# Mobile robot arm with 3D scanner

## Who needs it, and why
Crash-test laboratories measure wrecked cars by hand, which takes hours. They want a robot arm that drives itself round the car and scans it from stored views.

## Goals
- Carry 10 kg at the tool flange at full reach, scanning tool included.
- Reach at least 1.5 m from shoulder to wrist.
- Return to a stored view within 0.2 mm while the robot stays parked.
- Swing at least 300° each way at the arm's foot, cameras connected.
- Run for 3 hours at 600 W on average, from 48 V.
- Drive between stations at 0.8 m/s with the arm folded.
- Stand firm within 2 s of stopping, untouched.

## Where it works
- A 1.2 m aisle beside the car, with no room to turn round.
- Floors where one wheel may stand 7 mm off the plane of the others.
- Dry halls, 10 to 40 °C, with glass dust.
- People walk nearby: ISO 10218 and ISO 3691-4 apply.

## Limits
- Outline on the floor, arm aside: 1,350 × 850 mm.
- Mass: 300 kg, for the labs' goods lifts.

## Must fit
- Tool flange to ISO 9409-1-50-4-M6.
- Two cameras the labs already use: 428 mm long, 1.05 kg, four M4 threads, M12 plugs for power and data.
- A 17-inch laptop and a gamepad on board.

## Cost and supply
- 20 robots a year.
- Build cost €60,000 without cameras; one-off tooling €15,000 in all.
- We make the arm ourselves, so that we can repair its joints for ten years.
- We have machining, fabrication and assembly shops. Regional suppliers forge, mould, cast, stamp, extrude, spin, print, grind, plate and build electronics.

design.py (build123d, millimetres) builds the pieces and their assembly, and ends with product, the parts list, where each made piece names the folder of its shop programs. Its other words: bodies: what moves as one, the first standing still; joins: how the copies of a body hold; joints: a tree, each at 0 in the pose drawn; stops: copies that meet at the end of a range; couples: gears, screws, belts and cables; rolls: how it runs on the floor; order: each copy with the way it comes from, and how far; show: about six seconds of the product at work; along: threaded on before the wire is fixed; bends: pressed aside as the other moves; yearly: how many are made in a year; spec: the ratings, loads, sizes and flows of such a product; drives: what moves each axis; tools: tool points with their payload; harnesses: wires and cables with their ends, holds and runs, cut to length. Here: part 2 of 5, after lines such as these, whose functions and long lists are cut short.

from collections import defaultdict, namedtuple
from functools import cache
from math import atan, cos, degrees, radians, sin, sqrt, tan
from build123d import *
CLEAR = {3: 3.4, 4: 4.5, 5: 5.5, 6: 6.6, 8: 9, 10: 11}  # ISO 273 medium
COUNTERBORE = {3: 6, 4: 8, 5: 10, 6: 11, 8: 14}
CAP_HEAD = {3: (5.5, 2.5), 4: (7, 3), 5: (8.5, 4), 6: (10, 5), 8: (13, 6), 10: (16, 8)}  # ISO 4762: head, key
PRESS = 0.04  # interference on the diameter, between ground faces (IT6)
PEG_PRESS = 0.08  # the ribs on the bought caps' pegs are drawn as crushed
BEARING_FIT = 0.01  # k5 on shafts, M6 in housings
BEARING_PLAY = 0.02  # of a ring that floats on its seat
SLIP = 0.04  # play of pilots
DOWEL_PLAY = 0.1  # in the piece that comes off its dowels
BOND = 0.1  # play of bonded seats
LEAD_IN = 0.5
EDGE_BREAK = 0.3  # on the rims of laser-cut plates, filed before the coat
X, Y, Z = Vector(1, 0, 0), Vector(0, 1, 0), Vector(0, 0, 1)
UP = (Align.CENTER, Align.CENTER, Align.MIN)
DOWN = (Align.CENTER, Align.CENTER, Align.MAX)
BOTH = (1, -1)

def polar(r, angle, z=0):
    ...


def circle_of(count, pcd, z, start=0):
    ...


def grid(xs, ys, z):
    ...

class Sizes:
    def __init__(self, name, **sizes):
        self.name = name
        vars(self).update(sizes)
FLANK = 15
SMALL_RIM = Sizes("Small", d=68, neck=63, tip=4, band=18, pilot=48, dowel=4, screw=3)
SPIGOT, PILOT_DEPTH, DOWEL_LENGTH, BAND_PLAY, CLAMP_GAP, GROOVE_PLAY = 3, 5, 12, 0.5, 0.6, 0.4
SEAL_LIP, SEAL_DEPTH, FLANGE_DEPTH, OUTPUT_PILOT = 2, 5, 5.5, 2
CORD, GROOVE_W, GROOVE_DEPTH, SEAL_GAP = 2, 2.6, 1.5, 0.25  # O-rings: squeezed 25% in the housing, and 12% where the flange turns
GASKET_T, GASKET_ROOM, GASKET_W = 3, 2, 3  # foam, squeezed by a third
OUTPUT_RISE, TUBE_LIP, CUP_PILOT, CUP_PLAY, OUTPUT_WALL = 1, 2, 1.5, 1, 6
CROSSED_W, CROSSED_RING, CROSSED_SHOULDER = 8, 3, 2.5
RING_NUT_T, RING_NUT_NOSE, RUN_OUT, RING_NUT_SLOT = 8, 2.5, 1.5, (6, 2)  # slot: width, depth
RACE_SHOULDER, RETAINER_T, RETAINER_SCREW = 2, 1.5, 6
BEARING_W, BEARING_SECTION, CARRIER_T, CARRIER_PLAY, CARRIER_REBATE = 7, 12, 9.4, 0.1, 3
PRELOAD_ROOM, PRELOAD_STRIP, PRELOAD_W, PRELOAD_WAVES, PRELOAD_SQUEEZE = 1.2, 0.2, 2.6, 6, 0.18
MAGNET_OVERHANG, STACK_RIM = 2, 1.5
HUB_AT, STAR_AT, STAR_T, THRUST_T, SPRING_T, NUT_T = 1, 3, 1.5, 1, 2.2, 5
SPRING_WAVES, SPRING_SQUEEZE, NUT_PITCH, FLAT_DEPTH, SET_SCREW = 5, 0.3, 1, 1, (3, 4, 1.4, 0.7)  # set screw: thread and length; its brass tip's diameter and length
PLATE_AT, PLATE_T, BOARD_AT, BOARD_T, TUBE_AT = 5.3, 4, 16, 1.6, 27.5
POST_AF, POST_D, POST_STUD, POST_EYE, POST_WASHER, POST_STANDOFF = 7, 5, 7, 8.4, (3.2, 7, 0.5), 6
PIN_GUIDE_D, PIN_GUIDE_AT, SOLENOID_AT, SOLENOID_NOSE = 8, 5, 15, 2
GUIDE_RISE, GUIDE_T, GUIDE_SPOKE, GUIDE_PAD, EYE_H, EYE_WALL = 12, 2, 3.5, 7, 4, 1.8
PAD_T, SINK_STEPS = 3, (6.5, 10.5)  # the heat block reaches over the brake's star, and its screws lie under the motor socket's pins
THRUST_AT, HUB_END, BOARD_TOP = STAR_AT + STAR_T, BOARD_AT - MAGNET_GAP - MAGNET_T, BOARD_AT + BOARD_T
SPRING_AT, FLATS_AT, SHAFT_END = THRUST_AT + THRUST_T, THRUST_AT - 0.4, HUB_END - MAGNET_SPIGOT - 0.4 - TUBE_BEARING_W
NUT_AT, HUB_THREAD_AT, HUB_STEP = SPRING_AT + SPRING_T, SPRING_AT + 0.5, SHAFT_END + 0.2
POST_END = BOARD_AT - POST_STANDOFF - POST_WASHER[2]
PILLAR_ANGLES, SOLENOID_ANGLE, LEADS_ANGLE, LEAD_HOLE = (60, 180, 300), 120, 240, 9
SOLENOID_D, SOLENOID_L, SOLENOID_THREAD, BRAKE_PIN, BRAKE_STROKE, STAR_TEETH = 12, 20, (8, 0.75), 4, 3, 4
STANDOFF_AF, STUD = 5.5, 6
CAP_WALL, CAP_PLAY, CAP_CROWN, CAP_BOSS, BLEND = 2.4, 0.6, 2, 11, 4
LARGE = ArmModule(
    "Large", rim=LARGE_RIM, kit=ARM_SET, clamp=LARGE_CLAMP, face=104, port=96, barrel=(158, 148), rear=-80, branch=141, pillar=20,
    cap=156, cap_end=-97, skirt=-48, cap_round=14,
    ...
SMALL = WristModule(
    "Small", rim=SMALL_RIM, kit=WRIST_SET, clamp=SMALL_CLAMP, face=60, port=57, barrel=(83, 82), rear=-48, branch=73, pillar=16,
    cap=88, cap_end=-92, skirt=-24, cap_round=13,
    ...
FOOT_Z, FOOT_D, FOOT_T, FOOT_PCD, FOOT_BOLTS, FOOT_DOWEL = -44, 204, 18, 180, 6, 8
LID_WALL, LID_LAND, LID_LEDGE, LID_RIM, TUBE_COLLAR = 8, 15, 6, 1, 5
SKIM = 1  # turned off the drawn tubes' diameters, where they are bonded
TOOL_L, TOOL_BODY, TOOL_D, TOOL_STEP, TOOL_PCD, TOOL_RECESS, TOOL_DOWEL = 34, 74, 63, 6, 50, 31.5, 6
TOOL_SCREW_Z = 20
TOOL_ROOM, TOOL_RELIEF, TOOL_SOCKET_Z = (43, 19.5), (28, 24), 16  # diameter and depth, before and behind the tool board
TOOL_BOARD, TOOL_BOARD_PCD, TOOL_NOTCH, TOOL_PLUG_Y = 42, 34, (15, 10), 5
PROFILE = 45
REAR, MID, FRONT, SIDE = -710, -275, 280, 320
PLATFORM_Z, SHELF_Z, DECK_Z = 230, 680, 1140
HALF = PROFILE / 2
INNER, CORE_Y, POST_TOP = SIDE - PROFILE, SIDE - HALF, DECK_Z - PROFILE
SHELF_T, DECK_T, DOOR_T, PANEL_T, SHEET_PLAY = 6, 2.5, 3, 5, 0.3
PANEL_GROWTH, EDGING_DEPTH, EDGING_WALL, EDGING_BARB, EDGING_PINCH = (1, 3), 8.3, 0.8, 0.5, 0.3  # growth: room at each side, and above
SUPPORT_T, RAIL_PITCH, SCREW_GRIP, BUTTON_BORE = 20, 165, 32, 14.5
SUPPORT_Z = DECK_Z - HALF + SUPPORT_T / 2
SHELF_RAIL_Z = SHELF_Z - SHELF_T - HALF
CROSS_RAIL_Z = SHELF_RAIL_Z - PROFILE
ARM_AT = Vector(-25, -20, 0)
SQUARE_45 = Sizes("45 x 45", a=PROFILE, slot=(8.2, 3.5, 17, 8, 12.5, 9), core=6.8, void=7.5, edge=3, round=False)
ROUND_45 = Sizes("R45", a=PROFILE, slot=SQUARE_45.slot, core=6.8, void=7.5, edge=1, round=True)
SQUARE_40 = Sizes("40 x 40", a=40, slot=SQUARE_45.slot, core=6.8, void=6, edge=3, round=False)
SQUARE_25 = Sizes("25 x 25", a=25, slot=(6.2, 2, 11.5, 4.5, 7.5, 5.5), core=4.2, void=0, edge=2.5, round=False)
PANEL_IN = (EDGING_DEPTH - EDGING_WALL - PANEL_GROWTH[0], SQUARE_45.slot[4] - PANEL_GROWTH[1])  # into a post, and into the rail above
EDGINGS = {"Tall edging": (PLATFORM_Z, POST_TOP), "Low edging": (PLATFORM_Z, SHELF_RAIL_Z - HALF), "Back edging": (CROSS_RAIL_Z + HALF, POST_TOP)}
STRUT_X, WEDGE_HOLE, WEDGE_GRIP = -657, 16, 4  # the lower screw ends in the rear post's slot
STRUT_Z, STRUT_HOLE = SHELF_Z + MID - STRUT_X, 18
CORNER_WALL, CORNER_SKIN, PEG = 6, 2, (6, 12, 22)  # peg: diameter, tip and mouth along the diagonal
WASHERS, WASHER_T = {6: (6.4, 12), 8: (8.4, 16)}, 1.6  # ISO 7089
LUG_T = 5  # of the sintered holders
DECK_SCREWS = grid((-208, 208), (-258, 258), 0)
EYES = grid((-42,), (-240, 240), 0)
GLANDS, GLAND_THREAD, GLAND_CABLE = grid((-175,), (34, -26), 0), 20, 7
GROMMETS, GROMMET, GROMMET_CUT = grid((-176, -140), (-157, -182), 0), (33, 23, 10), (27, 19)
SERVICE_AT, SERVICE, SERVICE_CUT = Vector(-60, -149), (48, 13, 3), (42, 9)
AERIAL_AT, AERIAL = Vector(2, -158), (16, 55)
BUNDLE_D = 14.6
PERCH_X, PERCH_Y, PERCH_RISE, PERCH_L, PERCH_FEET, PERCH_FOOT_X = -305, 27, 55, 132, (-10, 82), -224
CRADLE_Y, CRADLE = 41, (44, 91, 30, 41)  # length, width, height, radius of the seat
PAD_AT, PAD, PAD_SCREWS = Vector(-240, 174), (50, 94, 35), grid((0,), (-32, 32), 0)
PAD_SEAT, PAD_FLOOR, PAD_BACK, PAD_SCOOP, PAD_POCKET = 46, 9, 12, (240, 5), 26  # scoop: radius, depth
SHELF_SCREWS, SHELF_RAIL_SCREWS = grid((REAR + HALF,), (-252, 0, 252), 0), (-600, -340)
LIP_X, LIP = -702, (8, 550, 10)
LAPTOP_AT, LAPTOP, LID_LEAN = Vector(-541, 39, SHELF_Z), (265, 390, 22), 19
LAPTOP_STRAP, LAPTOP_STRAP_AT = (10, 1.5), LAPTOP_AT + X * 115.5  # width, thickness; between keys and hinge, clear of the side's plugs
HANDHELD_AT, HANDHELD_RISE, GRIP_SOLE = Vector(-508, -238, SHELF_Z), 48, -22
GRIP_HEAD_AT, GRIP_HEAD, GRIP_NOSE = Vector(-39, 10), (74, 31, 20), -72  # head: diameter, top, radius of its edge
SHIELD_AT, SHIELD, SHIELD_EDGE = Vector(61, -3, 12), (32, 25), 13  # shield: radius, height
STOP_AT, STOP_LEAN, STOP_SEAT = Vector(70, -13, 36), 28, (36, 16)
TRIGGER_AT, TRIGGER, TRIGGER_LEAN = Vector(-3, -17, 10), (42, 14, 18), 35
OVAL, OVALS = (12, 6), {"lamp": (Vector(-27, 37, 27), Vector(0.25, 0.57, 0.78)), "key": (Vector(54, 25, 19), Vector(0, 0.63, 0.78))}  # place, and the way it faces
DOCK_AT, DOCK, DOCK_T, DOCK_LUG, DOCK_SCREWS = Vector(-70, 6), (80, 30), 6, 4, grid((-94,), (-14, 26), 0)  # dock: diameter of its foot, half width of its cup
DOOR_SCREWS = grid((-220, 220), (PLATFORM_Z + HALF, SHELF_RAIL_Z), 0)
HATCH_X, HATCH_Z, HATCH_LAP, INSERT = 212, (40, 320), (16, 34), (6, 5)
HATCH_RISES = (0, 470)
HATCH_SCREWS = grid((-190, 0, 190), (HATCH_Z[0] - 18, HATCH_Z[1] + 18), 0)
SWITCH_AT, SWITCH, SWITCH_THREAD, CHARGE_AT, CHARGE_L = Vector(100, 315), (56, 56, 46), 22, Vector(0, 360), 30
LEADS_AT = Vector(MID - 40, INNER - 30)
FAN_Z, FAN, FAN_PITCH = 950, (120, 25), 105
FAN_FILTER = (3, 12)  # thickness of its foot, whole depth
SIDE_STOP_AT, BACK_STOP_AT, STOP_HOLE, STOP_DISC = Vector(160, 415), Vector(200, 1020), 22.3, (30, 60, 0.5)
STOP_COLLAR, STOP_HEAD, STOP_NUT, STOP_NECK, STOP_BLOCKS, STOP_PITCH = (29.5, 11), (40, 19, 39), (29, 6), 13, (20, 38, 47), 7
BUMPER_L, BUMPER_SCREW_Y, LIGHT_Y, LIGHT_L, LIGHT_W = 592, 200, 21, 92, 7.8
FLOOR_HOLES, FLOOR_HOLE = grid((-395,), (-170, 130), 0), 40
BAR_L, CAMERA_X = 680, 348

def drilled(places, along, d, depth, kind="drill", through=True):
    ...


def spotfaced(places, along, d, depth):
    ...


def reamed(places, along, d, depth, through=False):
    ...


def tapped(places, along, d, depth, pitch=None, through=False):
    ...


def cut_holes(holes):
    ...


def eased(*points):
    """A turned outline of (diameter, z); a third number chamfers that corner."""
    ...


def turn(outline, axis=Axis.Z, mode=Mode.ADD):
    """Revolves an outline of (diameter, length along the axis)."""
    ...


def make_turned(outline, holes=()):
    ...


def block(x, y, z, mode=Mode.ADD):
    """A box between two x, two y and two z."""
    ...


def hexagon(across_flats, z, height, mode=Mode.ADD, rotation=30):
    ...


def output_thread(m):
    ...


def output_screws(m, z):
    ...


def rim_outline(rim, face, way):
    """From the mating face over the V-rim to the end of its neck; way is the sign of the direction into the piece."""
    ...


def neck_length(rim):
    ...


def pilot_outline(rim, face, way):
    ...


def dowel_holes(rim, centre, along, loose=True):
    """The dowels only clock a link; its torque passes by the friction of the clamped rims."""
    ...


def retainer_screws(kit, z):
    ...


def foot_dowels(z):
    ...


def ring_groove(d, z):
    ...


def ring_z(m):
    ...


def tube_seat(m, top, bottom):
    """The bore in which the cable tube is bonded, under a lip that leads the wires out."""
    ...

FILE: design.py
def spacer_outline(m, stock=0):
    """Through it the flange clamps the crossed roller bearing's inner ring on the hub. It is ground to each joint, for a nip of 0.02"""
    bore, d = m.output + DOWEL_PLAY, m.crossed + 2 * CROSSED_RING
    return eased((bore, 0, 0.3), (d, 0, 0.3), (d, RING_NUT_T + stock, 0.3 + stock), (bore, RING_NUT_T + stock, 0.3 + stock))


def make_bearing_spacer(m):
    return make_turned(spacer_outline(m))


def ring_nut_outline(m):
    """Clamps the outer ring in the housing"""
    bore, nose = m.crossed_d - 2 * CROSSED_SHOULDER, m.crossed_d - 0.5
    return eased((bore, 0, 0.3), (nose, 0, 0.3), (nose, RING_NUT_NOSE), (m.nut_thread, RING_NUT_NOSE, 0.7), (m.nut_thread, RING_NUT_T), (bore, RING_NUT_T))


def make_ring_nut(m):
    wide, deep = RING_NUT_SLOT
    with BuildPart() as nut:
        turn(ring_nut_outline(m))
        with BuildSketch(Plane.XY.offset(RING_NUT_T)):
            with PolarLocations(m.crossed_d / 2, 4):  # for a peg socket
                Rectangle(2 * CROSSED_W, wide)
        extrude(amount=-deep, mode=Mode.SUBTRACT)
    return nut.part


def flange_outline(m):
    rim, top, bottom = m.rim, m.face + SPIGOT, m.front - FLANGE_DEPTH
    bore = tube_seat(m, top, m.out) if m is SMALL else [(m.cup_pcd + CAP_HEAD[m.cup_screw][0] + 2, z, LEAD_IN) for z in (top, m.out)]
    return eased((m.output + SLIP, m.out), (m.output + SLIP, bottom, LEAD_IN), (rim.neck, bottom, 1), *ring_groove(rim.neck, ring_z(m)), *rim_outline(rim, m.face, -1)[-2::-1],
                 (rim.pilot - SLIP, m.face), (rim.pilot - SLIP, top, LEAD_IN), *bore)


def flange_screw_z(m):
    return m.out + m.output_screw[1] - output_thread(m)


def flange_holes(m):
    d, top = m.output_screw[0], m.face + SPIGOT
    return (spotfaced(output_screws(m, top), -Z, COUNTERBORE[d], top - flange_screw_z(m))
            + drilled(output_screws(m, flange_screw_z(m)), -Z, CLEAR[d], flange_screw_z(m) - m.out) + dowel_holes(m.rim, (0, 0, m.face), -Z, False))


def make_output_flange(m):
    return make_turned(flange_outline(m), flange_holes(m))


def seal_outline(m):
    """Pressed into the housing's mouth, where an O-ring holds it; the flange's O-ring runs in its bore."""
    lip, seat, top, bottom = m.rim.neck + 2 * SEAL_GAP, m.mouth + 0.08, m.front + SEAL_LIP, m.front - SEAL_DEPTH
    return eased((lip, top, 0.8), (lip, bottom, LEAD_IN), (seat, bottom, LEAD_IN), *ring_groove(seat, ring_z(m)), (seat, m.front), (m.barrel[0], m.front), (m.barrel[0], top, 0.3))


def make_seal_ring(m):
    return make_turned(seal_outline(m))


def carrier_outline(m):
    """Slips into the housing. The gear holds it on its ledge through an O-ring, which keeps the grease from the motor; the front bearing floats in it under a wave washer"""
    bearing, top, lip = m.kit.bearing + BEARING_SECTION, m.ledge + CARRIER_T, m.ledge + BEARING_W + PRELOAD_ROOM
    rebate, step = m.gear - 2 * CARRIER_REBATE, m.gear_end - GROOVE_DEPTH
    return eased((bearing + BEARING_PLAY, m.ledge, LEAD_IN), (m.gear - SLIP, m.ledge, 0.4), (m.gear - SLIP, step), (rebate, step), (rebate, top), (bearing - 6, top),
                 (bearing - 6, lip), (bearing + BEARING_PLAY, lip))


def carrier_holes(m):
    """For a puller."""
    return tapped(circle_of(2, (m.gear + m.kit.bearing + BEARING_SECTION) // 2 - CARRIER_REBATE, m.ledge + CARRIER_T), -Z, 4, 5)


def make_bearing_carrier(m):
    return make_turned(carrier_outline(m), carrier_holes(m))


def make_bearing_retainer(kit):
    """Holds the rear bearing's outer ring on its shoulder, against the wave generator's pull of up to 400 N"""
    with BuildPart() as retainer:
        with BuildSketch():
            Circle(kit.retainer[1] / 2)
            Circle((kit.bearing + BEARING_SECTION - 3) / 2, mode=Mode.SUBTRACT)
            pierce(retainer_screws(kit, 0), CLEAR[3])
        extrude(amount=RETAINER_T)
    return retainer.part


def shaft_steps(m):
    """Where the seats of the brake hub and of the wave generator end."""
    return m.race + 0.3, m.gear_end + CUP_PLAY


def shaft_outline(m, stock=0):
    """Hollow rotor shaft. The rear bearing's inner ring is shut in between its shoulder and the brake hub; stock is what stays on the seats for grinding"""
    bore, seat, end, shoulder = m.kit.shaft_bore, m.kit.bearing + BEARING_FIT + stock, m.kit.bearing - 1 + PRESS + stock, m.kit.bearing + 3
    (hub, cam), bottom, low, high = shaft_steps(m), m.wall - SHAFT_END, m.stack_seat - MAGNET_OVERHANG, m.stack_top + MAGNET_OVERHANG
    return eased((bore, bottom, LEAD_IN), (end, bottom, LEAD_IN + stock / 2), (end, hub), (seat, hub), (seat, m.retainer), (shoulder, m.retainer), (shoulder, low - 2),
                 (m.rotor + 3, low - 2, LEAD_IN), (m.rotor + 3, low), (m.rotor - SLIP, low), (m.rotor - SLIP, high, LEAD_IN), (shoulder, high), (shoulder, m.ledge),
                 (seat, m.ledge), (seat, cam), (end, cam), (end, cam + m.cam[1], LEAD_IN + stock / 2), (bore, cam + m.cam[1], LEAD_IN))


def make_rotor_shaft(m):
    return make_turned(shaft_outline(m))


def cable_tube_outline(m):
    """Its turned end runs in a bearing in the brake hub, and carries the output encoder's ring"""
    kit, long, shoulder = m.kit, m.tube_top - m.tube_end, TUBE_AT - SHAFT_END + 1
    bore, seat = kit.tube - 2 * kit.tube_wall, kit.tube_bearing[0] - BEARING_PLAY
    return eased((bore, 0), (seat, 0, 0.4), (seat, shoulder), (kit.tube, shoulder), (kit.tube, long), (bore, long))


def make_cable_tube(m):
    return make_turned(cable_tube_outline(m))


def hub_outline(kit, stock=0):
    """z runs rearward from the housing's wall; its nose reaches through the wall to the rear bearing's inner ring"""
    bore, seat, nose = kit.bearing - 1 - stock, kit.tube_bearing[1] - BEARING_FIT - stock, kit.bearing + 3.5
    return eased((bore, -RACE_SHOULDER, 0.3), (nose, -RACE_SHOULDER, 0.2), (nose, HUB_AT), (kit.ring, HUB_AT, 0.3), (kit.ring, STAR_AT), (kit.sleeve, STAR_AT),
                 (kit.sleeve, HUB_END, 0.7), (seat, HUB_END, 0.3), (seat, HUB_STEP), (bore, HUB_STEP))


def hub_flat(kit):
    return kit.sleeve / 2 - FLAT_DEPTH


def make_brake_hub(kit):
    with BuildPart() as hub:
        turn(hub_outline(kit))
        for side in BOTH:
            block((-kit.ring, kit.ring), (side * hub_flat(kit), side * kit.ring), (FLATS_AT, HUB_END), Mode.SUBTRACT)
    return hub.part


def make_thrust_washer(kit):
    """Keyed on the hub's two flats, so that the star's drag reaches neither spring nor nut"""
    with BuildSketch() as bore:
        Circle(kit.sleeve / 2 + 0.15)
        Rectangle(kit.ring, 2 * hub_flat(kit) + 0.25, mode=Mode.INTERSECT)
    with BuildPart() as washer:
        with BuildSketch():
            Circle(kit.ring / 2)
            add(bore.sketch, mode=Mode.SUBTRACT)
        extrude(amount=THRUST_T)
    return washer.part


def nut_outline(kit, bore):
    """Sets the spring's force; two set screws then lock it on the hub's thread"""
    mouth = (kit.sleeve - bore) / 2 + 0.2
    return eased((bore, 0, mouth), (kit.ring, 0, 0.3), (kit.ring, NUT_T, 0.3), (bore, NUT_T, mouth))


def nut_holes(kit):
    """Two for a pin spanner, and two for the set screws."""
    mid, wall = Z * NUT_T / 2, (kit.ring - kit.sleeve) / 2
    return [hole for side in BOTH for hole in drilled([Y * side * kit.ring / 2 + mid], -Y * side, 2.5, 2.4, through=False)
            + tapped([X * side * kit.ring / 2 + mid], -X * side, SET_SCREW[0], wall + NUT_PITCH, through=True)]


def make_brake_nut(kit):
    return make_turned(nut_outline(kit, kit.sleeve), nut_holes(kit))


def make_brake_star(kit):
    """Slips between hub and thrust washer when the pin catches a tooth. It is light, since the pin stops it dead: 0.23, 0.52 and 0.12 J at full speed"""
    root, tip, (wide, narrow) = kit.ring / 2 - 1, kit.pin_r + 0.7, kit.tooth
    with BuildPart() as star:
        with BuildSketch() as outline:
            Circle(kit.ring / 2)
            with PolarLocations(0, STAR_TEETH):
                Polygon((root, -wide / 2), (tip, -narrow / 2), (tip, narrow / 2), (root, wide / 2), align=None)
            fillet(outline.vertices().filter_by(lambda corner: corner.center().length < tip), 3)
            fillet(outline.vertices().filter_by(lambda corner: corner.center().length > tip), 0.8)
            Circle(kit.sleeve / 2 + 0.2, mode=Mode.SUBTRACT)
        extrude(amount=STAR_T)
    return star.part


def brake_plate_holes(kit):
    return (reamed([polar(kit.pin_r, -SOLENOID_ANGLE, PLATE_T)], -Z, PIN_GUIDE_D, PLATE_T, True)
            + reamed([polar(kit.pillar_r, angle, PLATE_T) for angle in PILLAR_ANGLES[1:]], -Z, POST_D, PLATE_T, True))


def make_brake_plate(kit):
    """A spring bow, pinned on two posts, which carries the pin's guide. The elbow's star strikes hardest: the bow gives 1 mm under 900 N, at 820 MPa"""
    with BuildPart() as plate:
        with BuildSketch() as outline:
            with BuildLine():
                middle = CenterArc((0, 0), kit.pillar_r, PILLAR_ANGLES[1], PILLAR_ANGLES[2] - PILLAR_ANGLES[1])
            SlotArc(middle, kit.bow)
            with Locations(*[polar(kit.pillar_r, angle) for angle in PILLAR_ANGLES[1:]]):
                Circle(POST_EYE / 2)
            with Locations(Location(polar(kit.pin_r, -SOLENOID_ANGLE), (0, 0, -SOLENOID_ANGLE))):
                Circle(SOLENOID_D / 2)
                Rectangle(kit.pillar_r - kit.pin_r, SOLENOID_D, align=(Align.MIN, Align.CENTER))
            fillet(inside_corners(outline.face()), 1.5)
        extrude(amount=PLATE_T)
        cut_holes(brake_plate_holes(kit))
    return plate.part


def inside_corners(face):
    """The corners at which the metal fills more than half a turn."""
    return [corner for corner in face.vertices() if sum(face.is_inside(corner.center() + at) for at in circle_of(24, 0.2, 0)) > 14]


def brake_post_outline():
    """Screwed into the housing. The bow's eye turns on its journal, under a washer and the board's standoff"""
    corners, journal = POST_AF / cos(radians(30)), POST_D - DOWEL_PLAY
    return eased((0, -POST_STUD), (POST_D, -POST_STUD, LEAD_IN), (POST_D, 0), (corners + 0.1, 0), (corners + 0.1, PLATE_AT), (journal, PLATE_AT), (journal, POST_END, 0.2), (0, POST_END))


def brake_post_holes():
    return tapped([Z * POST_END], -Z, 3, STUD + 0.5)


def make_brake_post():
    with BuildPart() as post:
        turn(brake_post_outline())
        hexagon(POST_AF, -POST_STUD, POST_STUD + POST_END, Mode.INTERSECT, rotation=0)
        cut_holes(brake_post_holes())
    return post.part


def pin_guide_thread():
    return SOLENOID_NOSE + 1.6 * SOLENOID_THREAD[1]


def pin_guide_outline(stock=0):
    """Pressed into the bow. It bears the pin down to 0.5 from the star, so the solenoid takes none of the blow"""
    (d, pitch), bore, shank, head, end = SOLENOID_THREAD, BRAKE_PIN + DOWEL_PLAY, PIN_GUIDE_D + PRESS + stock, PLATE_AT + PLATE_T, SOLENOID_AT - pin_guide_thread()
    minor, floor = d - pitch, end - 1.6 * pitch
    return eased((bore, PIN_GUIDE_AT), (shank, PIN_GUIDE_AT, 0.3 + stock / 2), (shank, head), (SOLENOID_D, head), (SOLENOID_D, SOLENOID_AT, 0.3), (d, SOLENOID_AT), (d, end),
                 (minor, end), (minor, floor), (bore, floor))


def make_pin_guide():
    return make_turned(pin_guide_outline())


def make_drive_board(kit):
    """Round board with notches for the arm's wires, the motor's leads and the solenoid"""
    notches = ((0, kit.notch_r, 12), (-LEADS_ANGLE, kit.notch_r - 4, 10), (-SOLENOID_ANGLE, kit.pin_r - SOLENOID_D / 2 - kit.sway, SOLENOID_D + 2 * kit.sway))
    with BuildPart() as board:
        with BuildSketch():
            Circle(kit.board / 2)
            Circle(kit.tube_bearing[0] / 2 + 1, mode=Mode.SUBTRACT)
            for angle, root, width in notches:
                with Locations(polar(root + kit.board / 2, angle)):
                    SlotOverall(kit.board, width, rotation=angle, mode=Mode.SUBTRACT)
            with Locations(*[polar(kit.pillar_r, angle) for angle in PILLAR_ANGLES]):
                Circle(1.6, mode=Mode.SUBTRACT)
        extrude(amount=BOARD_T)
    return board.part


def sink_screws(kit):
    x, y = kit.sink_screw
    return grid((-x, x), (y,), SINK_STEPS[1])


def sink_holes(kit):
    return drilled(sink_screws(kit), -Z, CLEAR[3], SINK_STEPS[1])


def make_heat_block(kit):
    """Leads the bridge's heat from the gap pad into the housing: 9 W at 20 A, through about 3 K/W"""
    (wide, inner, foot, outer), (under, seat) = kit.sink, SINK_STEPS
    with BuildPart() as sink:
        with BuildSketch(Plane.YZ):
            sheet((foot, outer), (0, seat))
            sheet((inner, foot), (under, BOARD_AT - PAD_T))
        extrude(amount=wide / 2, both=True)
        cut_holes(sink_holes(kit))
    return sink.part


def make_wire_guide(kit):
    """A spider on the standoffs. One eye holds the outgoing wires on the axis, clear of the turning tube; the other holds the incoming ones before their plug"""
    eyes, pads = [Vector(), X * kit.eye_r], [polar(kit.pillar_r, angle) for angle in PILLAR_ANGLES]
    with BuildPart() as guide:
        with BuildSketch():
            for r, angle in ((kit.eye_r, 0), *[(kit.pillar_r, angle) for angle in PILLAR_ANGLES]):
                Rectangle(r, GUIDE_SPOKE, rotation=angle, align=(Align.MIN, Align.CENTER))
            with Locations(*pads):
                Circle(GUIDE_PAD / 2)
            pierce(pads, CLEAR[3])
        extrude(amount=GUIDE_T)
        with Locations(*eyes):
            Cylinder(kit.eye / 2 + EYE_WALL, EYE_H, align=UP)
        for at in eyes:
            turn([(0, 0), (kit.eye + 1.2, 0), (kit.eye, 1), (kit.eye, EYE_H - 1), (kit.eye + 1.2, EYE_H), (0, EYE_H)], Axis(at, Z), Mode.SUBTRACT)
    return guide.part


# ---------------------------------------------------------------- clamps, bends and tubes


def clamp_outline(c):
    """The groove's flanks wedge two V-rims together."""
    rim, half, slope = c.rim, c.rim.band / 2, tan(radians(FLANK))
    bore, groove = rim.neck + 2 * GROOVE_PLAY, rim.d + 2 * GROOVE_PLAY
    floor, mouth = round(rim.tip - GROOVE_PLAY * slope, 3), round(rim.tip + (rim.d - bore) / 2 * slope, 3)
    return [(bore, -half), (c.d - 2, -half), (c.d, 1 - half), (c.d, half - c.bevel[1]), (c.d - 2 * c.bevel[0], half), (bore, half),
            (bore, mouth), (groove, floor), (groove, -floor), (bore, -mouth)]


def clamp_screw(c):
    """Where a screw's head bears."""
    d = c.rim.screw
    return Vector(c.rim.d / 2 + COUNTERBORE[d] / 2 + 0.6 + (c.d - c.rim.d > 25) * 4, 2 * d, 0)


def clamp_holes(c):
    d, head = c.rim.screw, clamp_screw(c)
    outside = round(sqrt((c.d / 2) ** 2 - (head.X - COUNTERBORE[d] / 2) ** 2) + 1)
    return (spotfaced([(head.X, outside, 0)], -Y, COUNTERBORE[d], outside - head.Y) + drilled([(head.X, CLAMP_GAP / 2, 0)], Y, CLEAR[d], head.Y)
            + tapped([(-head.X, CLAMP_GAP / 2, 0)], Y, d, 2 * d + 1))


def make_clamp_half(c):
    with BuildPart() as half:
        turn(clamp_outline(c))
        split(bisect_by=Plane.ZX.offset(CLAMP_GAP / 2))
        cut_holes(clamp_holes(c))
    return half.part


def bend_start(link):
    return neck_length(link.drive.rim)


def lid_plane(link, offset=0):
    """The slanted face under the bend's cover; its x runs across the bend."""
    out = (Z - X).normalized()
    return Plane(Vector(link.sweep, 0, bend_start(link)) + out * (link.lid + offset), x_dir=Y, z_dir=out)


def lid_size(link):
    """Half the width and half the length of that face."""
    r = link.girth / 2
    return round(sqrt(r ** 2 - (link.lid - link.sweep) ** 2)), round(sqrt((link.sweep + r) ** 2 - link.lid ** 2))


def lid_screws(link, offset=0):
    return [lid_plane(link, offset).from_local_coords((side * (lid_size(link)[0] - LID_LAND + LID_LEDGE), 0, 0)) for side in BOTH]


def lid_window(link, offset=0, play=0):
    wide, long = lid_size(link)
    with BuildSketch(lid_plane(link, offset)) as window:
        SlotOverall(2 * (long - LID_LAND - play), 2 * (wide - LID_LAND - play), rotation=90)
    return window.sketch


def tube_axis(link):
    return Axis((0, 0, link.rise), X)


def quarter_bend(link, wall=0):
    start = bend_start(link)
    with BuildPart() as quarter:
        with BuildSketch(Plane((0, 0, start), x_dir=-X, z_dir=Z)):
            Circle(link.girth / 2 - wall)
        revolve(axis=Axis((link.sweep, 0, start), Y), revolution_arc=90)
    return quarter.part


@cache
def bend_skin(link):
    """A quarter bend whose nose narrows to the tube's socket."""
    with BuildPart() as skin:
        add(quarter_bend(link))
        with BuildSketch(Plane((link.sweep, 0, bend_start(link) + link.sweep), x_dir=Z, z_dir=X)):
            Circle(link.girth / 2)
        with BuildSketch(Plane((link.nose, 0, link.rise), x_dir=Z, z_dir=X)):
            Circle(link.socket / 2)
        loft()
    return skin.part


@cache
def bend_room(link):
    """The cored hollow, open to the rim, the socket and the cover"""
    rim, start, bore = link.drive.rim, bend_start(link), link.tube - 2 * link.tube_wall - 2
    stop = link.nose - link.lap - link.wall
    with BuildPart() as room:
        add(quarter_bend(link, link.wall))
        split(bisect_by=lid_plane(link, -LID_WALL), keep=Keep.BOTTOM)
        split(bisect_by=Plane.XY.offset(start + link.wall))
        split(bisect_by=Plane.YZ.offset(stop), keep=Keep.BOTTOM)
        turn([(0, 0), (rim.pilot - 4, 0), (rim.pilot - 4, start + link.wall + 1), (0, start + link.wall + 1)])
        turn([(0, stop - 1), (bore, stop - 1), (bore, link.nose), (0, link.nose)], tube_axis(link))
        extrude(lid_window(link), -LID_WALL - 1)
    return room.part


def socket_outline(link):
    bore = link.tube - SKIM + BOND
    return [(bore + 2, link.nose), (bore, link.nose - 1), (bore, link.nose - link.lap)]


def lid_holes(link):
    return tapped(lid_screws(link), -lid_plane(link).z_dir, 3, LID_WALL + 2, through=True)


def make_bend(link):
    rim = link.drive.rim
    with BuildPart() as bend:
        add(bend_skin(link))
        split(bisect_by=lid_plane(link), keep=Keep.BOTTOM)
        turn([(0, 0), *rim_outline(rim, 0, 1), (0, bend_start(link))])
        add(bend_room(link), mode=Mode.SUBTRACT)
        turn([(0, 0), *pilot_outline(rim, 0, 1), (0, PILOT_DEPTH)], mode=Mode.SUBTRACT)
        turn([(0, link.nose), *socket_outline(link), (0, link.nose - link.lap)], tube_axis(link), Mode.SUBTRACT)
        cut_holes(dowel_holes(rim, (0, 0, 0), Z) + lid_holes(link))
    return bend.part


def make_cover_gasket(link):
    wide, long = lid_size(link)
    with BuildPart() as gasket:
        with BuildSketch():
            for grown, mode in ((GASKET_W, Mode.ADD), (0, Mode.SUBTRACT)):
                SlotOverall(2 * (long - LID_LAND + grown), 2 * (wide - LID_LAND + grown), rotation=90, mode=mode)
        extrude(amount=GASKET_T)
    return gasket.part


def make_bend_cover(link):
    out = lid_plane(link).z_dir
    with BuildPart() as room:
        add(quarter_bend(link, CAP_WALL))
        extrude(lid_window(link, -1), link.girth / 2, mode=Mode.INTERSECT)
        extrude(lid_window(link, -1, -GASKET_W - 0.2), GASKET_ROOM + 1)
    with BuildPart() as cover:
        add(quarter_bend(link))
        split(bisect_by=lid_plane(link, LID_RIM))
        extrude(cover.faces().filter_by(GeomType.PLANE)[0], LID_RIM, -out)  # a blunt rim
        add(room.part, mode=Mode.SUBTRACT)
        cut_holes(drilled(lid_screws(link), out, CLEAR[3], CAP_WALL) + spotfaced(lid_screws(link, CAP_WALL), out, 6.6, link.girth / 4))
    return cover.part


def tube_span(link):
    """Where the tube starts and ends, from the driving joint's axis."""
    return link.nose - link.lap, link.length - link.head.port - neck_length(link.head.rim) - TUBE_COLLAR


def link_tube_outline(link):
    """Drawn tube with a turned seat for the bend and a bored one for the tube end. All three are bonded in a fixture that keeps the two axes parallel."""
    start, end = tube_span(link)
    long, bore, seat = end - start, link.tube - 2 * link.tube_wall, link.tube - SKIM
    return eased((bore, 0), (seat, 0, LEAD_IN), (seat, link.lap), (link.tube, link.lap), (link.tube, long), (bore + SKIM, long, LEAD_IN), (bore + SKIM, long - link.lap - 1), (bore, long - link.lap - 1))


def make_link_tube(link):
    return make_turned(link_tube_outline(link))


def tube_end_outline(link):
    """Bonded into the tube; carries the V-rim and pilot for the next housing."""
    rim = link.head.rim
    neck, plug, bore = -neck_length(rim), link.tube - 2 * link.tube_wall + SKIM - BOND, rim.pilot - 8
    collar = neck - TUBE_COLLAR
    return eased((bore, SPIGOT, 1), (rim.pilot - SLIP, SPIGOT, LEAD_IN), (rim.pilot - SLIP, 0), *rim_outline(rim, 0, -1), (link.tube, neck, 1), (link.tube, collar),
                 (plug, collar), (plug, collar - link.lap, 1), (plug - 7, collar - link.lap, 1), (plug - 7, collar - 2), (bore, collar - 2, 1))


def tube_end_holes(link):
    return dowel_holes(link.head.rim, (0, 0, 0), -Z, False)


def make_tube_end(link):
    return make_turned(tube_end_outline(link), tube_end_holes(link))


def tool_flange_outline():
    rim, step, (room, ledge), (relief, deep) = SMALL_RIM, TOOL_L - TOOL_STEP, TOOL_ROOM, TOOL_RELIEF
    return eased((0, deep), (relief, deep), (relief, ledge), (room, ledge), (room, PILOT_DEPTH, LEAD_IN),
                 *pilot_outline(rim, 0, 1)[::-1], *rim_outline(rim, 0, 1), (TOOL_BODY, neck_length(rim), LEAD_IN),
                 (TOOL_BODY, step, 2), (TOOL_D, step), (TOOL_D, TOOL_L, LEAD_IN), (TOOL_RECESS, TOOL_L, LEAD_IN), (TOOL_RECESS, step), (0, step))

def tool_flange_holes():
    wall = (TOOL_BODY - TOOL_ROOM[0]) / 2
    return (tapped(circle_of(4, TOOL_PCD, TOOL_L, 45), -Z, 6, 11) + reamed([polar(TOOL_PCD / 2, -90, TOOL_L)], -Z, TOOL_DOWEL, 6) + dowel_holes(SMALL_RIM, (0, 0, 0), Z)
            + spotfaced([(0, TOOL_BODY / 2, TOOL_SOCKET_Z)], -Y, 12, 1) + tapped([(0, TOOL_BODY / 2 - 1, TOOL_SOCKET_Z)], -Y, 8, wall, 1, True)
            + tapped(tool_board_screws(TOOL_ROOM[1]), Z, 3, 5.5) + tapped([(0, -TOOL_BODY / 2, TOOL_SCREW_Z)], Y, 3, 7))


def tool_board_screws(z):
    return circle_of(2, TOOL_BOARD_PCD, z)


def make_tool_board():
    """Round, with a notch for the socket's leads"""
    root, wide = TOOL_NOTCH
    with BuildPart() as board:
        with BuildSketch():
            Circle(TOOL_BOARD / 2)
            with Locations((0, root + TOOL_BOARD / 2)):
                RectangleRounded(wide, TOOL_BOARD, 2, mode=Mode.SUBTRACT)
            pierce(tool_board_screws(0), 3.2)
        extrude(amount=BOARD_T)
    return board.part


def make_tool_flange():
    return make_turned(tool_flange_outline(), tool_flange_holes())


def make_tool_socket():
    return make_turned(eased((0, -7), (8, -7, LEAD_IN), (8, 0), (11, 0), (11, 3, LEAD_IN), (8, 3), (8, 10, LEAD_IN), (6, 10), (6, 6), (0, 6)))


# ---------------------------------------------------------------- frame profiles


@cache
def profile_section(s):
    """Centred on its core; a round one bulges toward +x and +y."""
    h = s.a / 2
    slot, lip, room, upright, depth, floor = s.slot
    side = [(-h - 1, slot / 2), (lip - h, slot / 2), (lip - h, room / 2), (upright - h, room / 2), (depth - h, floor / 2)]
    with BuildSketch() as section:
        Rectangle(s.a, s.a)
        if s.round:
            with Locations((-h, -h)):
                Circle(s.a, mode=Mode.INTERSECT)
        fillet(section.vertices(), s.edge)
        for k in range(2 if s.round else 4):
            Polygon(*side, *[(x, -y) for x, y in side[::-1]], align=None, rotation=90 * k, mode=Mode.SUBTRACT)
        if s.void:
            c = h - 2.5 - s.void / 2
            with Locations(*([(-c, -c), (-c, c - 2), (c - 2, -c)] if s.round else grid((-c, c), (-c, c), 0))):
                RectangleRounded(s.void - s.round, s.void - s.round, 1, mode=Mode.SUBTRACT)
        Circle(s.core / 2, mode=Mode.SUBTRACT)
    return section.sketch


def cross_holes(heights, along):
    """For button head screws that lie below the slot's floor."""
    mouths = [Z * z - along * HALF for z in heights]
    return spotfaced(mouths, along, BUTTON_BORE, PROFILE - SCREW_GRIP) + drilled([at + along * (PROFILE - SCREW_GRIP) for at in mouths], along, CLEAR[8], SCREW_GRIP)


def member(name, section, length, thread=0, holes=()):
    ends = tapped([(0, 0, 0)], Z, 8, thread) + tapped([(0, 0, length)], -Z, 8, thread) if thread else []
    return name, Sizes(name, section=section, length=length, holes=[*holes, *ends])


def three(length):
    return [length / 2 + k * RAIL_PITCH for k in (-1, 0, 1)]


POST_L, REAR_POST_L, SIDE_RAIL_L = POST_TOP - PLATFORM_Z, SHELF_Z - SHELF_T - PLATFORM_Z, FRONT - MID - 2 * PROFILE
SHORT_THREAD, LONG_THREAD = 16.5, 21
MEMBERS = dict([
    member("Front post", ROUND_45, POST_L, SHORT_THREAD),
    member("Middle post", SQUARE_45, POST_L, SHORT_THREAD,
           cross_holes([SHELF_RAIL_Z - PLATFORM_Z], -X) + cross_holes([CROSS_RAIL_Z - PLATFORM_Z], -Y) + cross_holes([CROSS_RAIL_Z - PLATFORM_Z], Y)[:1]),
    member("Rear post", ROUND_45, REAR_POST_L, SHORT_THREAD, cross_holes([HALF, REAR_POST_L - HALF], -X)),
    member("Front rail", ROUND_45, 2 * INNER, SHORT_THREAD, cross_holes(three(2 * INNER), -X)),
    member("Side rail", ROUND_45, SIDE_RAIL_L, SHORT_THREAD, cross_holes(three(SIDE_RAIL_L), -X)),
    member("Cross rail", SQUARE_45, 2 * INNER, LONG_THREAD),
    member("Shelf rail", SQUARE_45, MID - REAR - PROFILE, LONG_THREAD),
    member("Strut", SQUARE_40, (MID - STRUT_X) * sqrt(2) - SQUARE_40.a, LONG_THREAD, drilled([(0, SQUARE_40.a / 2, STRUT_HOLE)], -Y, CLEAR[6], SQUARE_40.a)),
    member("Bumper", SQUARE_45, BUMPER_L, 0, cross_holes([BUMPER_L / 2 + side * BUMPER_SCREW_Y for side in BOTH], -X)
           + drilled([(0, -HALF, BUMPER_L / 2 + LIGHT_Y)], Y, CLEAR[6], PROFILE)),
    member("Perch", SQUARE_45, PERCH_L),
    member("Holder rail", SQUARE_45, PAD[1], 0, drilled([(0, -HALF, PAD[1] / 2 + at.Y) for at in PAD_SCREWS], Y, CLEAR[6], PROFILE)),
    member("Camera bar", SQUARE_25, BAR_L),
])


def make_member(name):
    bar = MEMBERS[name]
    with BuildPart() as profile:
        extrude(profile_section(bar.section), bar.length)
        if bar.holes:
            cut_holes(bar.holes)
    return profile.part


def make_end_cap():
    with BuildPart() as cap:
        with BuildSketch():
            RectangleRounded(PROFILE, PROFILE, SQUARE_45.edge)
        extrude(amount=4)
        chamfer(cap.edges().group_by(Axis.Z)[-1], 1)
        turn(eased((0, -10), (SQUARE_45.core + PEG_PRESS, -10, 1), (SQUARE_45.core + PEG_PRESS, 0), (0, 0)))
    return cap.part


def make_slot_nut(s, d):
    slot, lip, room, upright, depth, floor = s.slot
    with BuildPart() as nut:
        with BuildSketch(Plane.YZ):
            side = [(slot / 2 - 0.2, 1), (slot / 2 - 0.2, 0), (0.4 * room, 0), (0.4 * room, lip - upright), (floor / 2, lip - depth + 1.5)]
            Polygon(*[(-y, z) for y, z in side], *side[::-1], align=None)
        extrude(amount=0.6 * room, both=True)
        Hole(d / 2)
    return nut.part


DIAGONAL = Plane((0, 0, 0), z_dir=(1, 1, 1))


def corner_body(r, ball):
    with BuildPart() as body:
        with BuildSketch(Plane.YZ):
            Circle(r)
            Rectangle(2 * r, 2 * r, align=Align.MIN, mode=Mode.INTERSECT)
        if ball:
            revolve(axis=Axis((0, 0, 0), -Z), revolution_arc=90)
        else:
            extrude(amount=r)
    return body.part


def make_corner_connector(ball):
    """Three walls, each screwed to a profile's core"""
    with BuildPart() as corner:
        block((0, PROFILE), (0, PROFILE), (0, PROFILE))
        block((CORNER_WALL, PROFILE), (CORNER_WALL, PROFILE), (CORNER_WALL, PROFILE), Mode.SUBTRACT)
        with Locations(DIAGONAL):
            Cylinder(PEG[0], PEG[2], align=UP)
        add(corner_body(PROFILE - CORNER_SKIN - 0.4, ball), mode=Mode.INTERSECT)
        cut_holes([hole for way in (X, Y, Z) for hole in drilled([(X + Y + Z - way) * HALF], way, CLEAR[8], CORNER_WALL)]
                  + spotfaced([DIAGONAL.z_dir * PEG[2]], -DIAGONAL.z_dir, PEG[0], PEG[2] - PEG[1] + 1))
    return corner.part


def make_corner_cap(ball):
    with BuildPart() as room:
        add(corner_body(PROFILE - CORNER_SKIN, ball))
        with Locations(DIAGONAL.offset(PEG[1])):
            Cylinder((PEG[0] + PEG_PRESS) / 2, 2 * PROFILE, align=UP, mode=Mode.SUBTRACT)
    with BuildPart() as cap:
        add(corner_body(PROFILE, ball))
        add(room.part, mode=Mode.SUBTRACT)
    return cap.part


SLOPE = (X + Z).normalized()


def make_strut_connector():
    a = SQUARE_40.a
    with BuildPart() as wedge:
        with BuildSketch(Plane.XZ):
            Polygon((-a / sqrt(2), 0), (a / sqrt(2), 0), (0, a / sqrt(2)), align=None)
        extrude(amount=a / 2, both=True)
        cut_holes(drilled([SLOPE * a / 2], -SLOPE, CLEAR[8], a / 2) + spotfaced([SLOPE * -a / 2], SLOPE, BUTTON_BORE, a - CORNER_WALL)
                  + drilled([(-WEDGE_HOLE, 0, 0)], Z, CLEAR[6], WEDGE_GRIP) + spotfaced([(-WEDGE_HOLE, 0, WEDGE_GRIP)], Z, COUNTERBORE[6], a))
    return wedge.part


# ---------------------------------------------------------------- deck, shelf and panels


def spacer_places():
    return DECK_SCREWS + grid((PERCH_FOOT_X,), PERCH_FEET, 0) + [PAD_AT + at for at in PAD_SCREWS]


def sheet(x, y, mode=Mode.ADD, r=0):
    """A rectangle between two x and two y."""
    with Locations((sum(x) / 2, sum(y) / 2)):
        if r:
            RectangleRounded(x[1] - x[0], y[1] - y[0], r, mode=mode)
        else:
            Rectangle(x[1] - x[0], y[1] - y[0], mode=mode)


def pierce(places, d):
    with Locations(*[(at.X, at.Y) for at in places]):
        Circle(d / 2, mode=Mode.SUBTRACT)


def break_rim(plate):
    """Round both faces of a flat plate that a hand can meet."""
    chamfer([edge for face in plate.faces().filter_by(Plane.XY) for edge in face.outer_wire().edges()], EDGE_BREAK)


def support_holes():
    top, mid = Z * SUPPORT_T, SUPPORT_T / 2
    sides = [hole for side in BOTH for hole in tapped(grid([MID + PROFILE + x for x in three(SIDE_RAIL_L)], (side * INNER,), mid), -Y * side, 8, LONG_THREAD)]
    return (tapped([ARM_AT + at for at in circle_of(FOOT_BOLTS, FOOT_PCD, SUPPORT_T)], -Z, 8, SUPPORT_T, through=True)
            + reamed([ARM_AT + at for at in foot_dowels(SUPPORT_T)], -Z, FOOT_DOWEL, 10) + tapped([at + top for at in spacer_places()], -Z, 6, SUPPORT_T, through=True)
            + tapped([at + top for at in EYES], -Z, 10, SUPPORT_T, through=True)
            + tapped(grid((FRONT - PROFILE,), [y - INNER for y in three(2 * INNER)], mid), -X, 8, LONG_THREAD) + sides)


def make_support_plate():
    """Carries the arm, and ties the three top rails together"""
    with BuildPart() as plate:
        with BuildSketch():
            sheet((MID, FRONT - PROFILE), (-INNER, INNER), r=2)
            pierce([ARM_AT], LARGE.bay)
            for x, y in (((-205, -120), (-200, -138)), ((-200, -150), (-52, 60)), ((-95, 25), (-180, -135)), ((115, 195), (-215, 215)), ((-190, 70), (125, 205))):
                sheet(x, y, Mode.SUBTRACT, 15)
        extrude(amount=SUPPORT_T)
        break_rim(plate)
        cut_holes(support_holes())
    return plate.part


def make_deck():
    with BuildPart() as deck:
        with BuildSketch():
            sheet((MID, FRONT - PROFILE - SHEET_PLAY), (SHEET_PLAY - INNER, INNER - SHEET_PLAY), r=2)
            pierce([ARM_AT], FOOT_D + 2)
            pierce(spacer_places() + [AERIAL_AT], CLEAR[6])
            pierce(EYES, CLEAR[10])
            pierce(GLANDS, GLAND_THREAD + 0.4)
            with Locations(*GROMMETS):
                RectangleRounded(*GROMMET_CUT, 2, mode=Mode.SUBTRACT)
            with Locations(SERVICE_AT):
                RectangleRounded(*SERVICE_CUT, 2, mode=Mode.SUBTRACT)
        extrude(amount=DECK_T)
        break_rim(deck)
    return deck.part


def shelf_holes():
    return (tapped([Vector(HANDHELD_AT.X, HANDHELD_AT.Y, SHELF_T) + at for at in DOCK_SCREWS], -Z, 5, SHELF_T, through=True)
            + tapped(grid((STRUT_X - WEDGE_HOLE,), (-CORE_Y, CORE_Y), SHELF_T), -Z, 6, SHELF_T, through=True))


def make_shelf():
    with BuildPart() as shelf:
        with BuildSketch() as outline:
            sheet((REAR, MID - SHEET_PLAY), (-SIDE, SIDE))
            fillet(outline.vertices().group_by(Axis.X)[0], PROFILE)
            sheet((MID - HALF, MID + HALF - PANEL_T / 2 - 2 * SHEET_PLAY), (1 - INNER, INNER - 1))  # closes the gap to the back panel
            pierce(SHELF_SCREWS + grid(SHELF_RAIL_SCREWS, (-CORE_Y, CORE_Y), 0), CLEAR[6])
            pierce([LEADS_AT], FLOOR_HOLE)  # for the laptop's leads
            with Locations(*[(LAPTOP_STRAP_AT.X, LAPTOP_STRAP_AT.Y + side * (LAPTOP[1] + LAPTOP_STRAP[1]) / 2) for side in BOTH]):
                RectangleRounded(LAPTOP_STRAP[0] + 1, 2 * LAPTOP_STRAP[1], 1, mode=Mode.SUBTRACT)  # for its strap
        extrude(amount=SHELF_T)
        break_rim(shelf)
        cut_holes(shelf_holes())
    return shelf.part


def panel_outline(wide, high):
    """Stands on the platform, and reaches into the slots of two posts and a rail."""
    with BuildSketch() as outline:
        sheet((-wide / 2 - PANEL_IN[0], wide / 2 + PANEL_IN[0]), (0, high - PANEL_GROWTH[1]))
        sheet((PANEL_GROWTH[0] - wide / 2, wide / 2 - PANEL_GROWTH[0]), (0, high + PANEL_IN[1]))
    return outline.sketch


def edging_length(name):
    low, high = EDGINGS[name]
    return high - low - PANEL_GROWTH[1]


def make_edging(name):
    """Snaps into a post's slot, which opens toward x. Its lips are drawn free, into the panel that they press on"""
    half, lip, tip = SQUARE_45.slot[0] / 2, SQUARE_45.slot[1], PANEL_T / 2 - EDGING_PINCH
    inner = half - EDGING_WALL
    side = [(-EDGING_DEPTH, half - 0.3), (-lip, half + EDGING_BARB), (-lip, half), (0, half), (0, half + 1), (0.6, half + 1), (0.6, inner), (-2.6, tip), (-2.8, tip + 0.5), (-1.2, inner),
            (-lip, inner), (EDGING_WALL - EDGING_DEPTH, inner - 0.2)]
    with BuildPart() as strip:
        with BuildSketch():
            Polygon(*[(x, -y) for x, y in side], *side[::-1], align=None)
        extrude(amount=edging_length(name))
    return strip.part


def make_front_panel():
    with BuildPart() as panel:
        extrude(panel_outline(2 * INNER, POST_L), PANEL_T)
    return panel.part


def make_side_panel():
    """Battery and arm controller come out through its lower opening; the upper one leads to the arm's plugs and the deck's fittings"""
    with BuildPart() as panel:
        with BuildSketch():
            add(panel_outline(SIDE_RAIL_L, POST_L))
            pierce([SIDE_STOP_AT], STOP_HOLE)
            for rise in HATCH_RISES:
                sheet((-HATCH_X, HATCH_X), [z + rise for z in HATCH_Z], Mode.SUBTRACT, 8)
                pierce([at + Y * rise for at in HATCH_SCREWS], INSERT[0])
        extrude(amount=PANEL_T)
    return panel.part


def make_hatch():
    with BuildPart() as hatch:
        with BuildSketch():
            sheet((-HATCH_X - HATCH_LAP[0], HATCH_X + HATCH_LAP[0]), (HATCH_Z[0] - HATCH_LAP[1], HATCH_Z[1] + HATCH_LAP[1]), r=10)
            pierce(HATCH_SCREWS, CLEAR[5] + 0.5)
        extrude(amount=DOOR_T)
        break_rim(hatch)
    return hatch.part


def make_low_panel():
    with BuildPart() as panel:
        extrude(panel_outline(MID - REAR - PROFILE, REAR_POST_L - PROFILE), PANEL_T)
    return panel.part


def make_switch_panel():
    with BuildPart() as panel:
        add(make_low_panel())
        cut_holes(drilled([SWITCH_AT], Z, SWITCH_THREAD + 0.5, PANEL_T) + drilled([CHARGE_AT], Z, GLAND_THREAD + 0.5, PANEL_T))
    return panel.part


def make_main_switch():
    with BuildPart() as switch:
        with BuildSketch():
            RectangleRounded(*SWITCH[:2], 5)
        extrude(amount=-SWITCH[2])
        Cylinder(SWITCH_THREAD / 2, PANEL_T + 6, align=UP)
    return switch.part


def make_main_switch_knob():
    with BuildPart() as knob:
        turn(eased((SWITCH_THREAD, 0), (60, 0), (60, 3, 1), (44, 3), (44, 9, 1), (0, 9), (0, 7), (SWITCH_THREAD, 7)))
        with BuildSketch(Plane.XY.offset(9)):
            SlotOverall(40, 10, rotation=90)
        extrude(amount=9)
    return knob.part


def make_emergency_stop_body():
    d, high = STOP_COLLAR
    return make_turned(eased((0, -STOP_NECK), (SWITCH_THREAD, -STOP_NECK, LEAD_IN), (SWITCH_THREAD, 0), (d, 0), (d, high, 1), (0, high)))


def make_emergency_stop_head():
    d, high, top = STOP_HEAD
    with BuildPart() as head:
        turn(eased((0, STOP_COLLAR[1]), (18, STOP_COLLAR[1]), (18, top - high), (d, top - high, 1), (d, top), (0, top)))
        fillet(head.edges().filter_by(GeomType.CIRCLE).sort_by(Axis.Z)[-1], high / 2)
    return head.part


def make_emergency_stop_contacts():
    wide, long, deep = STOP_BLOCKS
    with BuildPart() as contacts:
        with BuildSketch(Plane.XY.offset(-STOP_NECK)):
            RectangleRounded(STOP_COLLAR[0], STOP_COLLAR[0], 2)
        extrude(amount=-6)
        block((-wide / 2, wide / 2), (-long / 2, long / 2), (-deep, -STOP_NECK - 6))
        cut_holes(spotfaced([(0, (k - 1.5) * STOP_PITCH, -deep) for k in range(4)], Z, 2, 8))
    return contacts.part


def make_charge_socket():
    return make_turned(eased((0, -CHARGE_L), (16, -CHARGE_L, 1), (16, -16), (GLAND_THREAD, -16, 1), (GLAND_THREAD, 0), (28, 0), (28, 3), (24, 3), (24, 14, 1), (18, 14), (18, 4), (0, 4)))


def fan_screws(z=0):
    return grid((-FAN_PITCH / 2, FAN_PITCH / 2), (-FAN_PITCH / 2, FAN_PITCH / 2), z)


def make_back_panel():
    """Behind the laptop, with the fan's grille"""
    with BuildPart() as panel:
        with BuildSketch():
            sheet((-INNER - PANEL_IN[0], INNER + PANEL_IN[0]), (CROSS_RAIL_Z + HALF - SQUARE_45.slot[4], POST_TOP - PANEL_GROWTH[1]))
            sheet((PANEL_GROWTH[0] - INNER, INNER - PANEL_GROWTH[0]), (SHELF_Z, SUPPORT_Z - SUPPORT_T - PANEL_GROWTH[1]))
            pierce([BACK_STOP_AT], STOP_HOLE)
            pierce([at + Y * FAN_Z for at in fan_screws()], 6)
            with Locations((0, FAN_Z)), GridLocations(0, 16, 1, 6):
                SlotOverall(88, 8, mode=Mode.SUBTRACT)
        extrude(amount=PANEL_T)
    return panel.part


def make_door():
    """Service door with the air outlet"""
    with BuildPart() as door:
        with BuildSketch():
            sheet((1 - INNER, INNER - 1), (PLATFORM_Z + 2, SHELF_Z - SHELF_T - 2), r=6)
            pierce(DOOR_SCREWS, CLEAR[6])
            with Locations((0, PLATFORM_Z + 130)), GridLocations(140, 16, 3, 6):
                SlotOverall(120, 6, mode=Mode.SUBTRACT)
        extrude(amount=DOOR_T)
        break_rim(door)
        chamfer([edge for face in door.faces().filter_by(Plane.XY) for slot in face.inner_wires() if len(slot.edges()) > 1 for edge in slot.edges()], EDGE_BREAK)
    return door.part


def make_fan():
    side, deep = FAN
    with BuildPart() as fan:
        with BuildSketch():
            RectangleRounded(side, side, 6)
            Circle(side / 2 - 3, mode=Mode.SUBTRACT)
            Circle(side / 6)
            with PolarLocations(side / 3, 7):
                Rectangle(side / 2.7, 9, rotation=25)
            pierce(fan_screws(), 5)
        extrude(amount=deep)
    return fan.part


def make_fan_filter():
    """Covers the grille from outside. Its front clips off to change the mat, which is drawn solid"""
    side, (foot, deep) = FAN[0], FAN_FILTER
    with BuildPart() as guard:
        with BuildSketch():
            RectangleRounded(side, side, 6)
            pierce(fan_screws(), CLEAR[5])
        extrude(amount=foot)
        Cylinder(side / 2 - 1, deep, align=UP)
        with Locations((0, 0, deep)), GridLocations(0, 16, 1, 6):
            Box(72, 8, 4, mode=Mode.SUBTRACT)
    return guard.part


# ---------------------------------------------------------------- fittings of deck and shelf


def make_lifting_eye():
    with BuildPart() as eye:
        turn(eased((0, -30), (10, -30, 1), (10, 0), (30, 0), (30, 5), (12, 10), (0, 10)))
        with Locations(Location((0, 0, 25), (90, 0, 0))):
            Torus(16, 4.5)
    return eye.part


def make_gland():
    with BuildPart() as gland:
        turn(eased((0, -9), (GLAND_THREAD, -9, 1), (GLAND_THREAD, 0), (38, 0), (38, 2), (28, 2), (28, 28, 5), (0, 28)))
        hexagon(30, 2, 5)
        hexagon(30, 11, 11)
        turn([(0, -9), (14, -9), (14, 16), (GLAND_CABLE, 16), (GLAND_CABLE, 28), (0, 28)], mode=Mode.SUBTRACT)
    return gland.part


def make_locknut(d, across_flats, high):
    with BuildPart() as nut:
        hexagon(across_flats, 0, high)
        Hole(d / 2)
    return nut.part


def snap_body(size, cut):
    """A flange on the deck, a neck through it and a barb below."""
    with BuildPart() as body:
        with BuildSketch():
            RectangleRounded(*size[:2], 3)
        extrude(amount=size[2])
        chamfer(body.edges().group_by(Axis.Z)[-1], 1)
        with BuildSketch():
            RectangleRounded(cut[0] - 0.2, cut[1] - 0.2, 2)
        extrude(amount=-DECK_T)
        with BuildSketch(Plane.XY.offset(-DECK_T)):
            RectangleRounded(cut[0] + 1, cut[1] + 1, 2.5)
        extrude(amount=-3, taper=15)
    return body.part


def make_grommet(bore):
    with BuildPart() as grommet:
        add(snap_body(GROMMET, GROMMET_CUT))
        with Locations((0, 0, GROMMET[2])):
            Hole(BUNDLE_D / 2, None if bore else 3)
    return grommet.part


def make_service_port():
    with BuildPart() as port:
        add(snap_body(SERVICE, SERVICE_CUT))
        with Locations((0, 0, SERVICE[2])), GridLocations(20, 0, 2, 1):
            Box(12.5, 5.1, 12, mode=Mode.SUBTRACT)  # USB type A
    return port.part


def make_aerial():
    d, high = AERIAL
    return make_turned(eased((0, -12), (6, -12, LEAD_IN), (6, 0), (d + 2, 0), (d + 2, 10), (d, 13), (d - 2, high, 3), (0, high)))


def make_perch_bracket():
    face, foot = PERCH_X + HALF, LUG_T
    with BuildPart() as bracket:
        with BuildSketch(Plane.XZ) as side:
            Polygon((MID + 3, 0), (PERCH_FOOT_X + 12, 0), (PERCH_FOOT_X + 12, foot), (PERCH_FOOT_X - 10, foot), (PERCH_FOOT_X - 10, 20), (face + 16, PERCH_RISE + HALF),
                    (face, PERCH_RISE + HALF), (face, PERCH_RISE - HALF), align=None)
            fillet(side.vertices(), 2)
        extrude(amount=10, both=True)
        cut_holes(drilled([(PERCH_FOOT_X, 0, 0)], Z, CLEAR[6], foot) + drilled([(face, 0, PERCH_RISE)], X, CLEAR[6], foot) + spotfaced([(face + foot, 0, PERCH_RISE)], X, WASHERS[6][1] + 1, 50))
    return bracket.part


def make_pendant_cradle():
    long, wide, high, seat = CRADLE
    with BuildPart() as cradle:
        with BuildSketch() as plan:
            sheet((-long, 0), (-wide / 2, wide / 2))
            pierce([X * -(seat + 12)], 2 * seat)
            fillet(plan.vertices(), 2)
        extrude(amount=high / 2, both=True)
        with Locations((-seat - 12, 0, high / 2)):
            Cylinder(seat + 3, 8, mode=Mode.SUBTRACT)
        cut_holes(drilled(grid((0,), (-20, 20), 0), -X, CLEAR[6], LUG_T) + spotfaced(grid((-LUG_T,), (-20, 20), 0), -X, WASHERS[6][1] + 1, long))
    return cradle.part


def make_gamepad_holder():
    """A deep round seat between two horns, with a back wall and a pocket in its floor."""
    (long, wide, high), (scoop, deep) = PAD, PAD_SCOOP
    front, back = HALF - long, HALF - PAD_BACK
    with BuildPart() as holder:
        with BuildSketch() as plan:
            sheet((front, HALF), (-wide / 2, wide / 2))
            pierce([X * (front + deep - scoop)], 2 * scoop)
            fillet(plan.vertices().filter_by(lambda corner: abs(corner.Y) > wide / 2 - 1), 2)
        extrude(amount=high)
        with BuildSketch(Plane.YZ.offset(back)):
            with Locations((0, PAD_FLOOR + PAD_SEAT)):
                Circle(PAD_SEAT)
            sheet((-PAD_POCKET / 2, PAD_POCKET / 2), (3, high), r=2)
        extrude(amount=-long, mode=Mode.SUBTRACT)
        cut_holes(drilled(PAD_SCREWS, Z, CLEAR[6], LUG_T) + spotfaced([at + Z * LUG_T for at in PAD_SCREWS], Z, WASHERS[6][1] + 1, high))
    return holder.part


def make_shelf_lip():
    with BuildPart() as lip:
        Box(*LIP, align=UP)
    return lip.part


def make_laptop_base():
    deep, wide, high = LAPTOP
    with BuildPart() as base:
        with BuildSketch():
            RectangleRounded(deep, wide, 8)
        extrude(amount=high)
        chamfer(base.edges().group_by(Axis.Z)[0], 4)
        block((-29, 86), (-168, 176), (high - 1.5, high), Mode.SUBTRACT)
        block((-105, -49), (-11, 113), (high - 0.6, high), Mode.SUBTRACT)
        with Locations((-77, 51, high)), GridLocations(73, 42, 2, 3):
            Box(14, 40, 1.2, mode=Mode.SUBTRACT)
    return base.part


def make_laptop_keys():
    with BuildPart() as keys:
        with Locations((28.5, 4, LAPTOP[2] - 1.5)), GridLocations(18.7, 18.7, 6, 18):
            Box(15, 15, 2, align=UP)
    return keys.part


def make_laptop_lid():
    deep, wide, high = LAPTOP
    with BuildPart() as lid:
        with BuildSketch(Plane.YZ):
            sheet((-wide / 2, wide / 2), (0, deep - 10), r=6)
        extrude(amount=3, both=True)
        Cylinder(5, wide - 40, rotation=(90, 0, 0))
    return lid.part


def make_laptop_strap():
    """Runs over the laptop, and through two slots round the shelf."""
    (wide, t), half = LAPTOP_STRAP, LAPTOP[1] / 2
    with BuildPart() as strap:
        with BuildSketch(Plane.YZ):
            sheet((-half - t, half + t), (-SHELF_T - t, LAPTOP[2] + t), r=t)
            sheet((-half, half), (-SHELF_T, LAPTOP[2]), Mode.SUBTRACT)
        extrude(amount=wide / 2, both=True)
    return strap.part


@cache
def grip_head(play=0):
    d, top, edge = GRIP_HEAD
    with BuildPart() as head:
        with Locations(GRIP_HEAD_AT + Z * GRIP_SOLE):
            Cylinder(d / 2 + play, top - GRIP_SOLE, align=UP)
        fillet(head.edges().sort_by(Axis.Z)[-1], edge)
        split(bisect_by=Plane.YZ.offset(GRIP_NOSE - play))
    return head.part


@cache
def make_handheld_keys():
    """The domed shield round the stop button, and the enabling trigger in the waist."""
    with BuildPart() as trigger:
        with Locations(Location(TRIGGER_AT, (TRIGGER_LEAN, 0, 0))):
            Box(*TRIGGER)
        fillet(trigger.edges(), 3)
    with BuildPart() as parts:
        with BuildSketch(Plane.XZ.shift_origin(SHIELD_AT - Y * SHIELD_AT.Y).offset(-SHIELD_AT.Y)):
            Ellipse(*SHIELD)
            Rectangle(*SHIELD, align=Align.MIN, mode=Mode.INTERSECT)
        revolve(axis=Axis(SHIELD_AT, Z))
        split(bisect_by=Plane.XZ.offset(-SHIELD_EDGE))
        with Locations(Location(STOP_AT, (0, STOP_LEAN, 0))):
            Cylinder(STOP_SEAT[0] / 2, STOP_SEAT[1], align=DOWN)
            Cylinder(STOP_SEAT[0], STOP_SEAT[1], align=UP, mode=Mode.SUBTRACT)
        add(trigger.part)
    return parts.part


def make_handheld_oval(name):
    at, out = OVALS[name]
    with BuildPart() as oval:
        with BuildSketch(Plane(at, x_dir=out.cross(Z), z_dir=out)):
            Ellipse(*OVAL)
        extrude(amount=-6)
    return oval.part
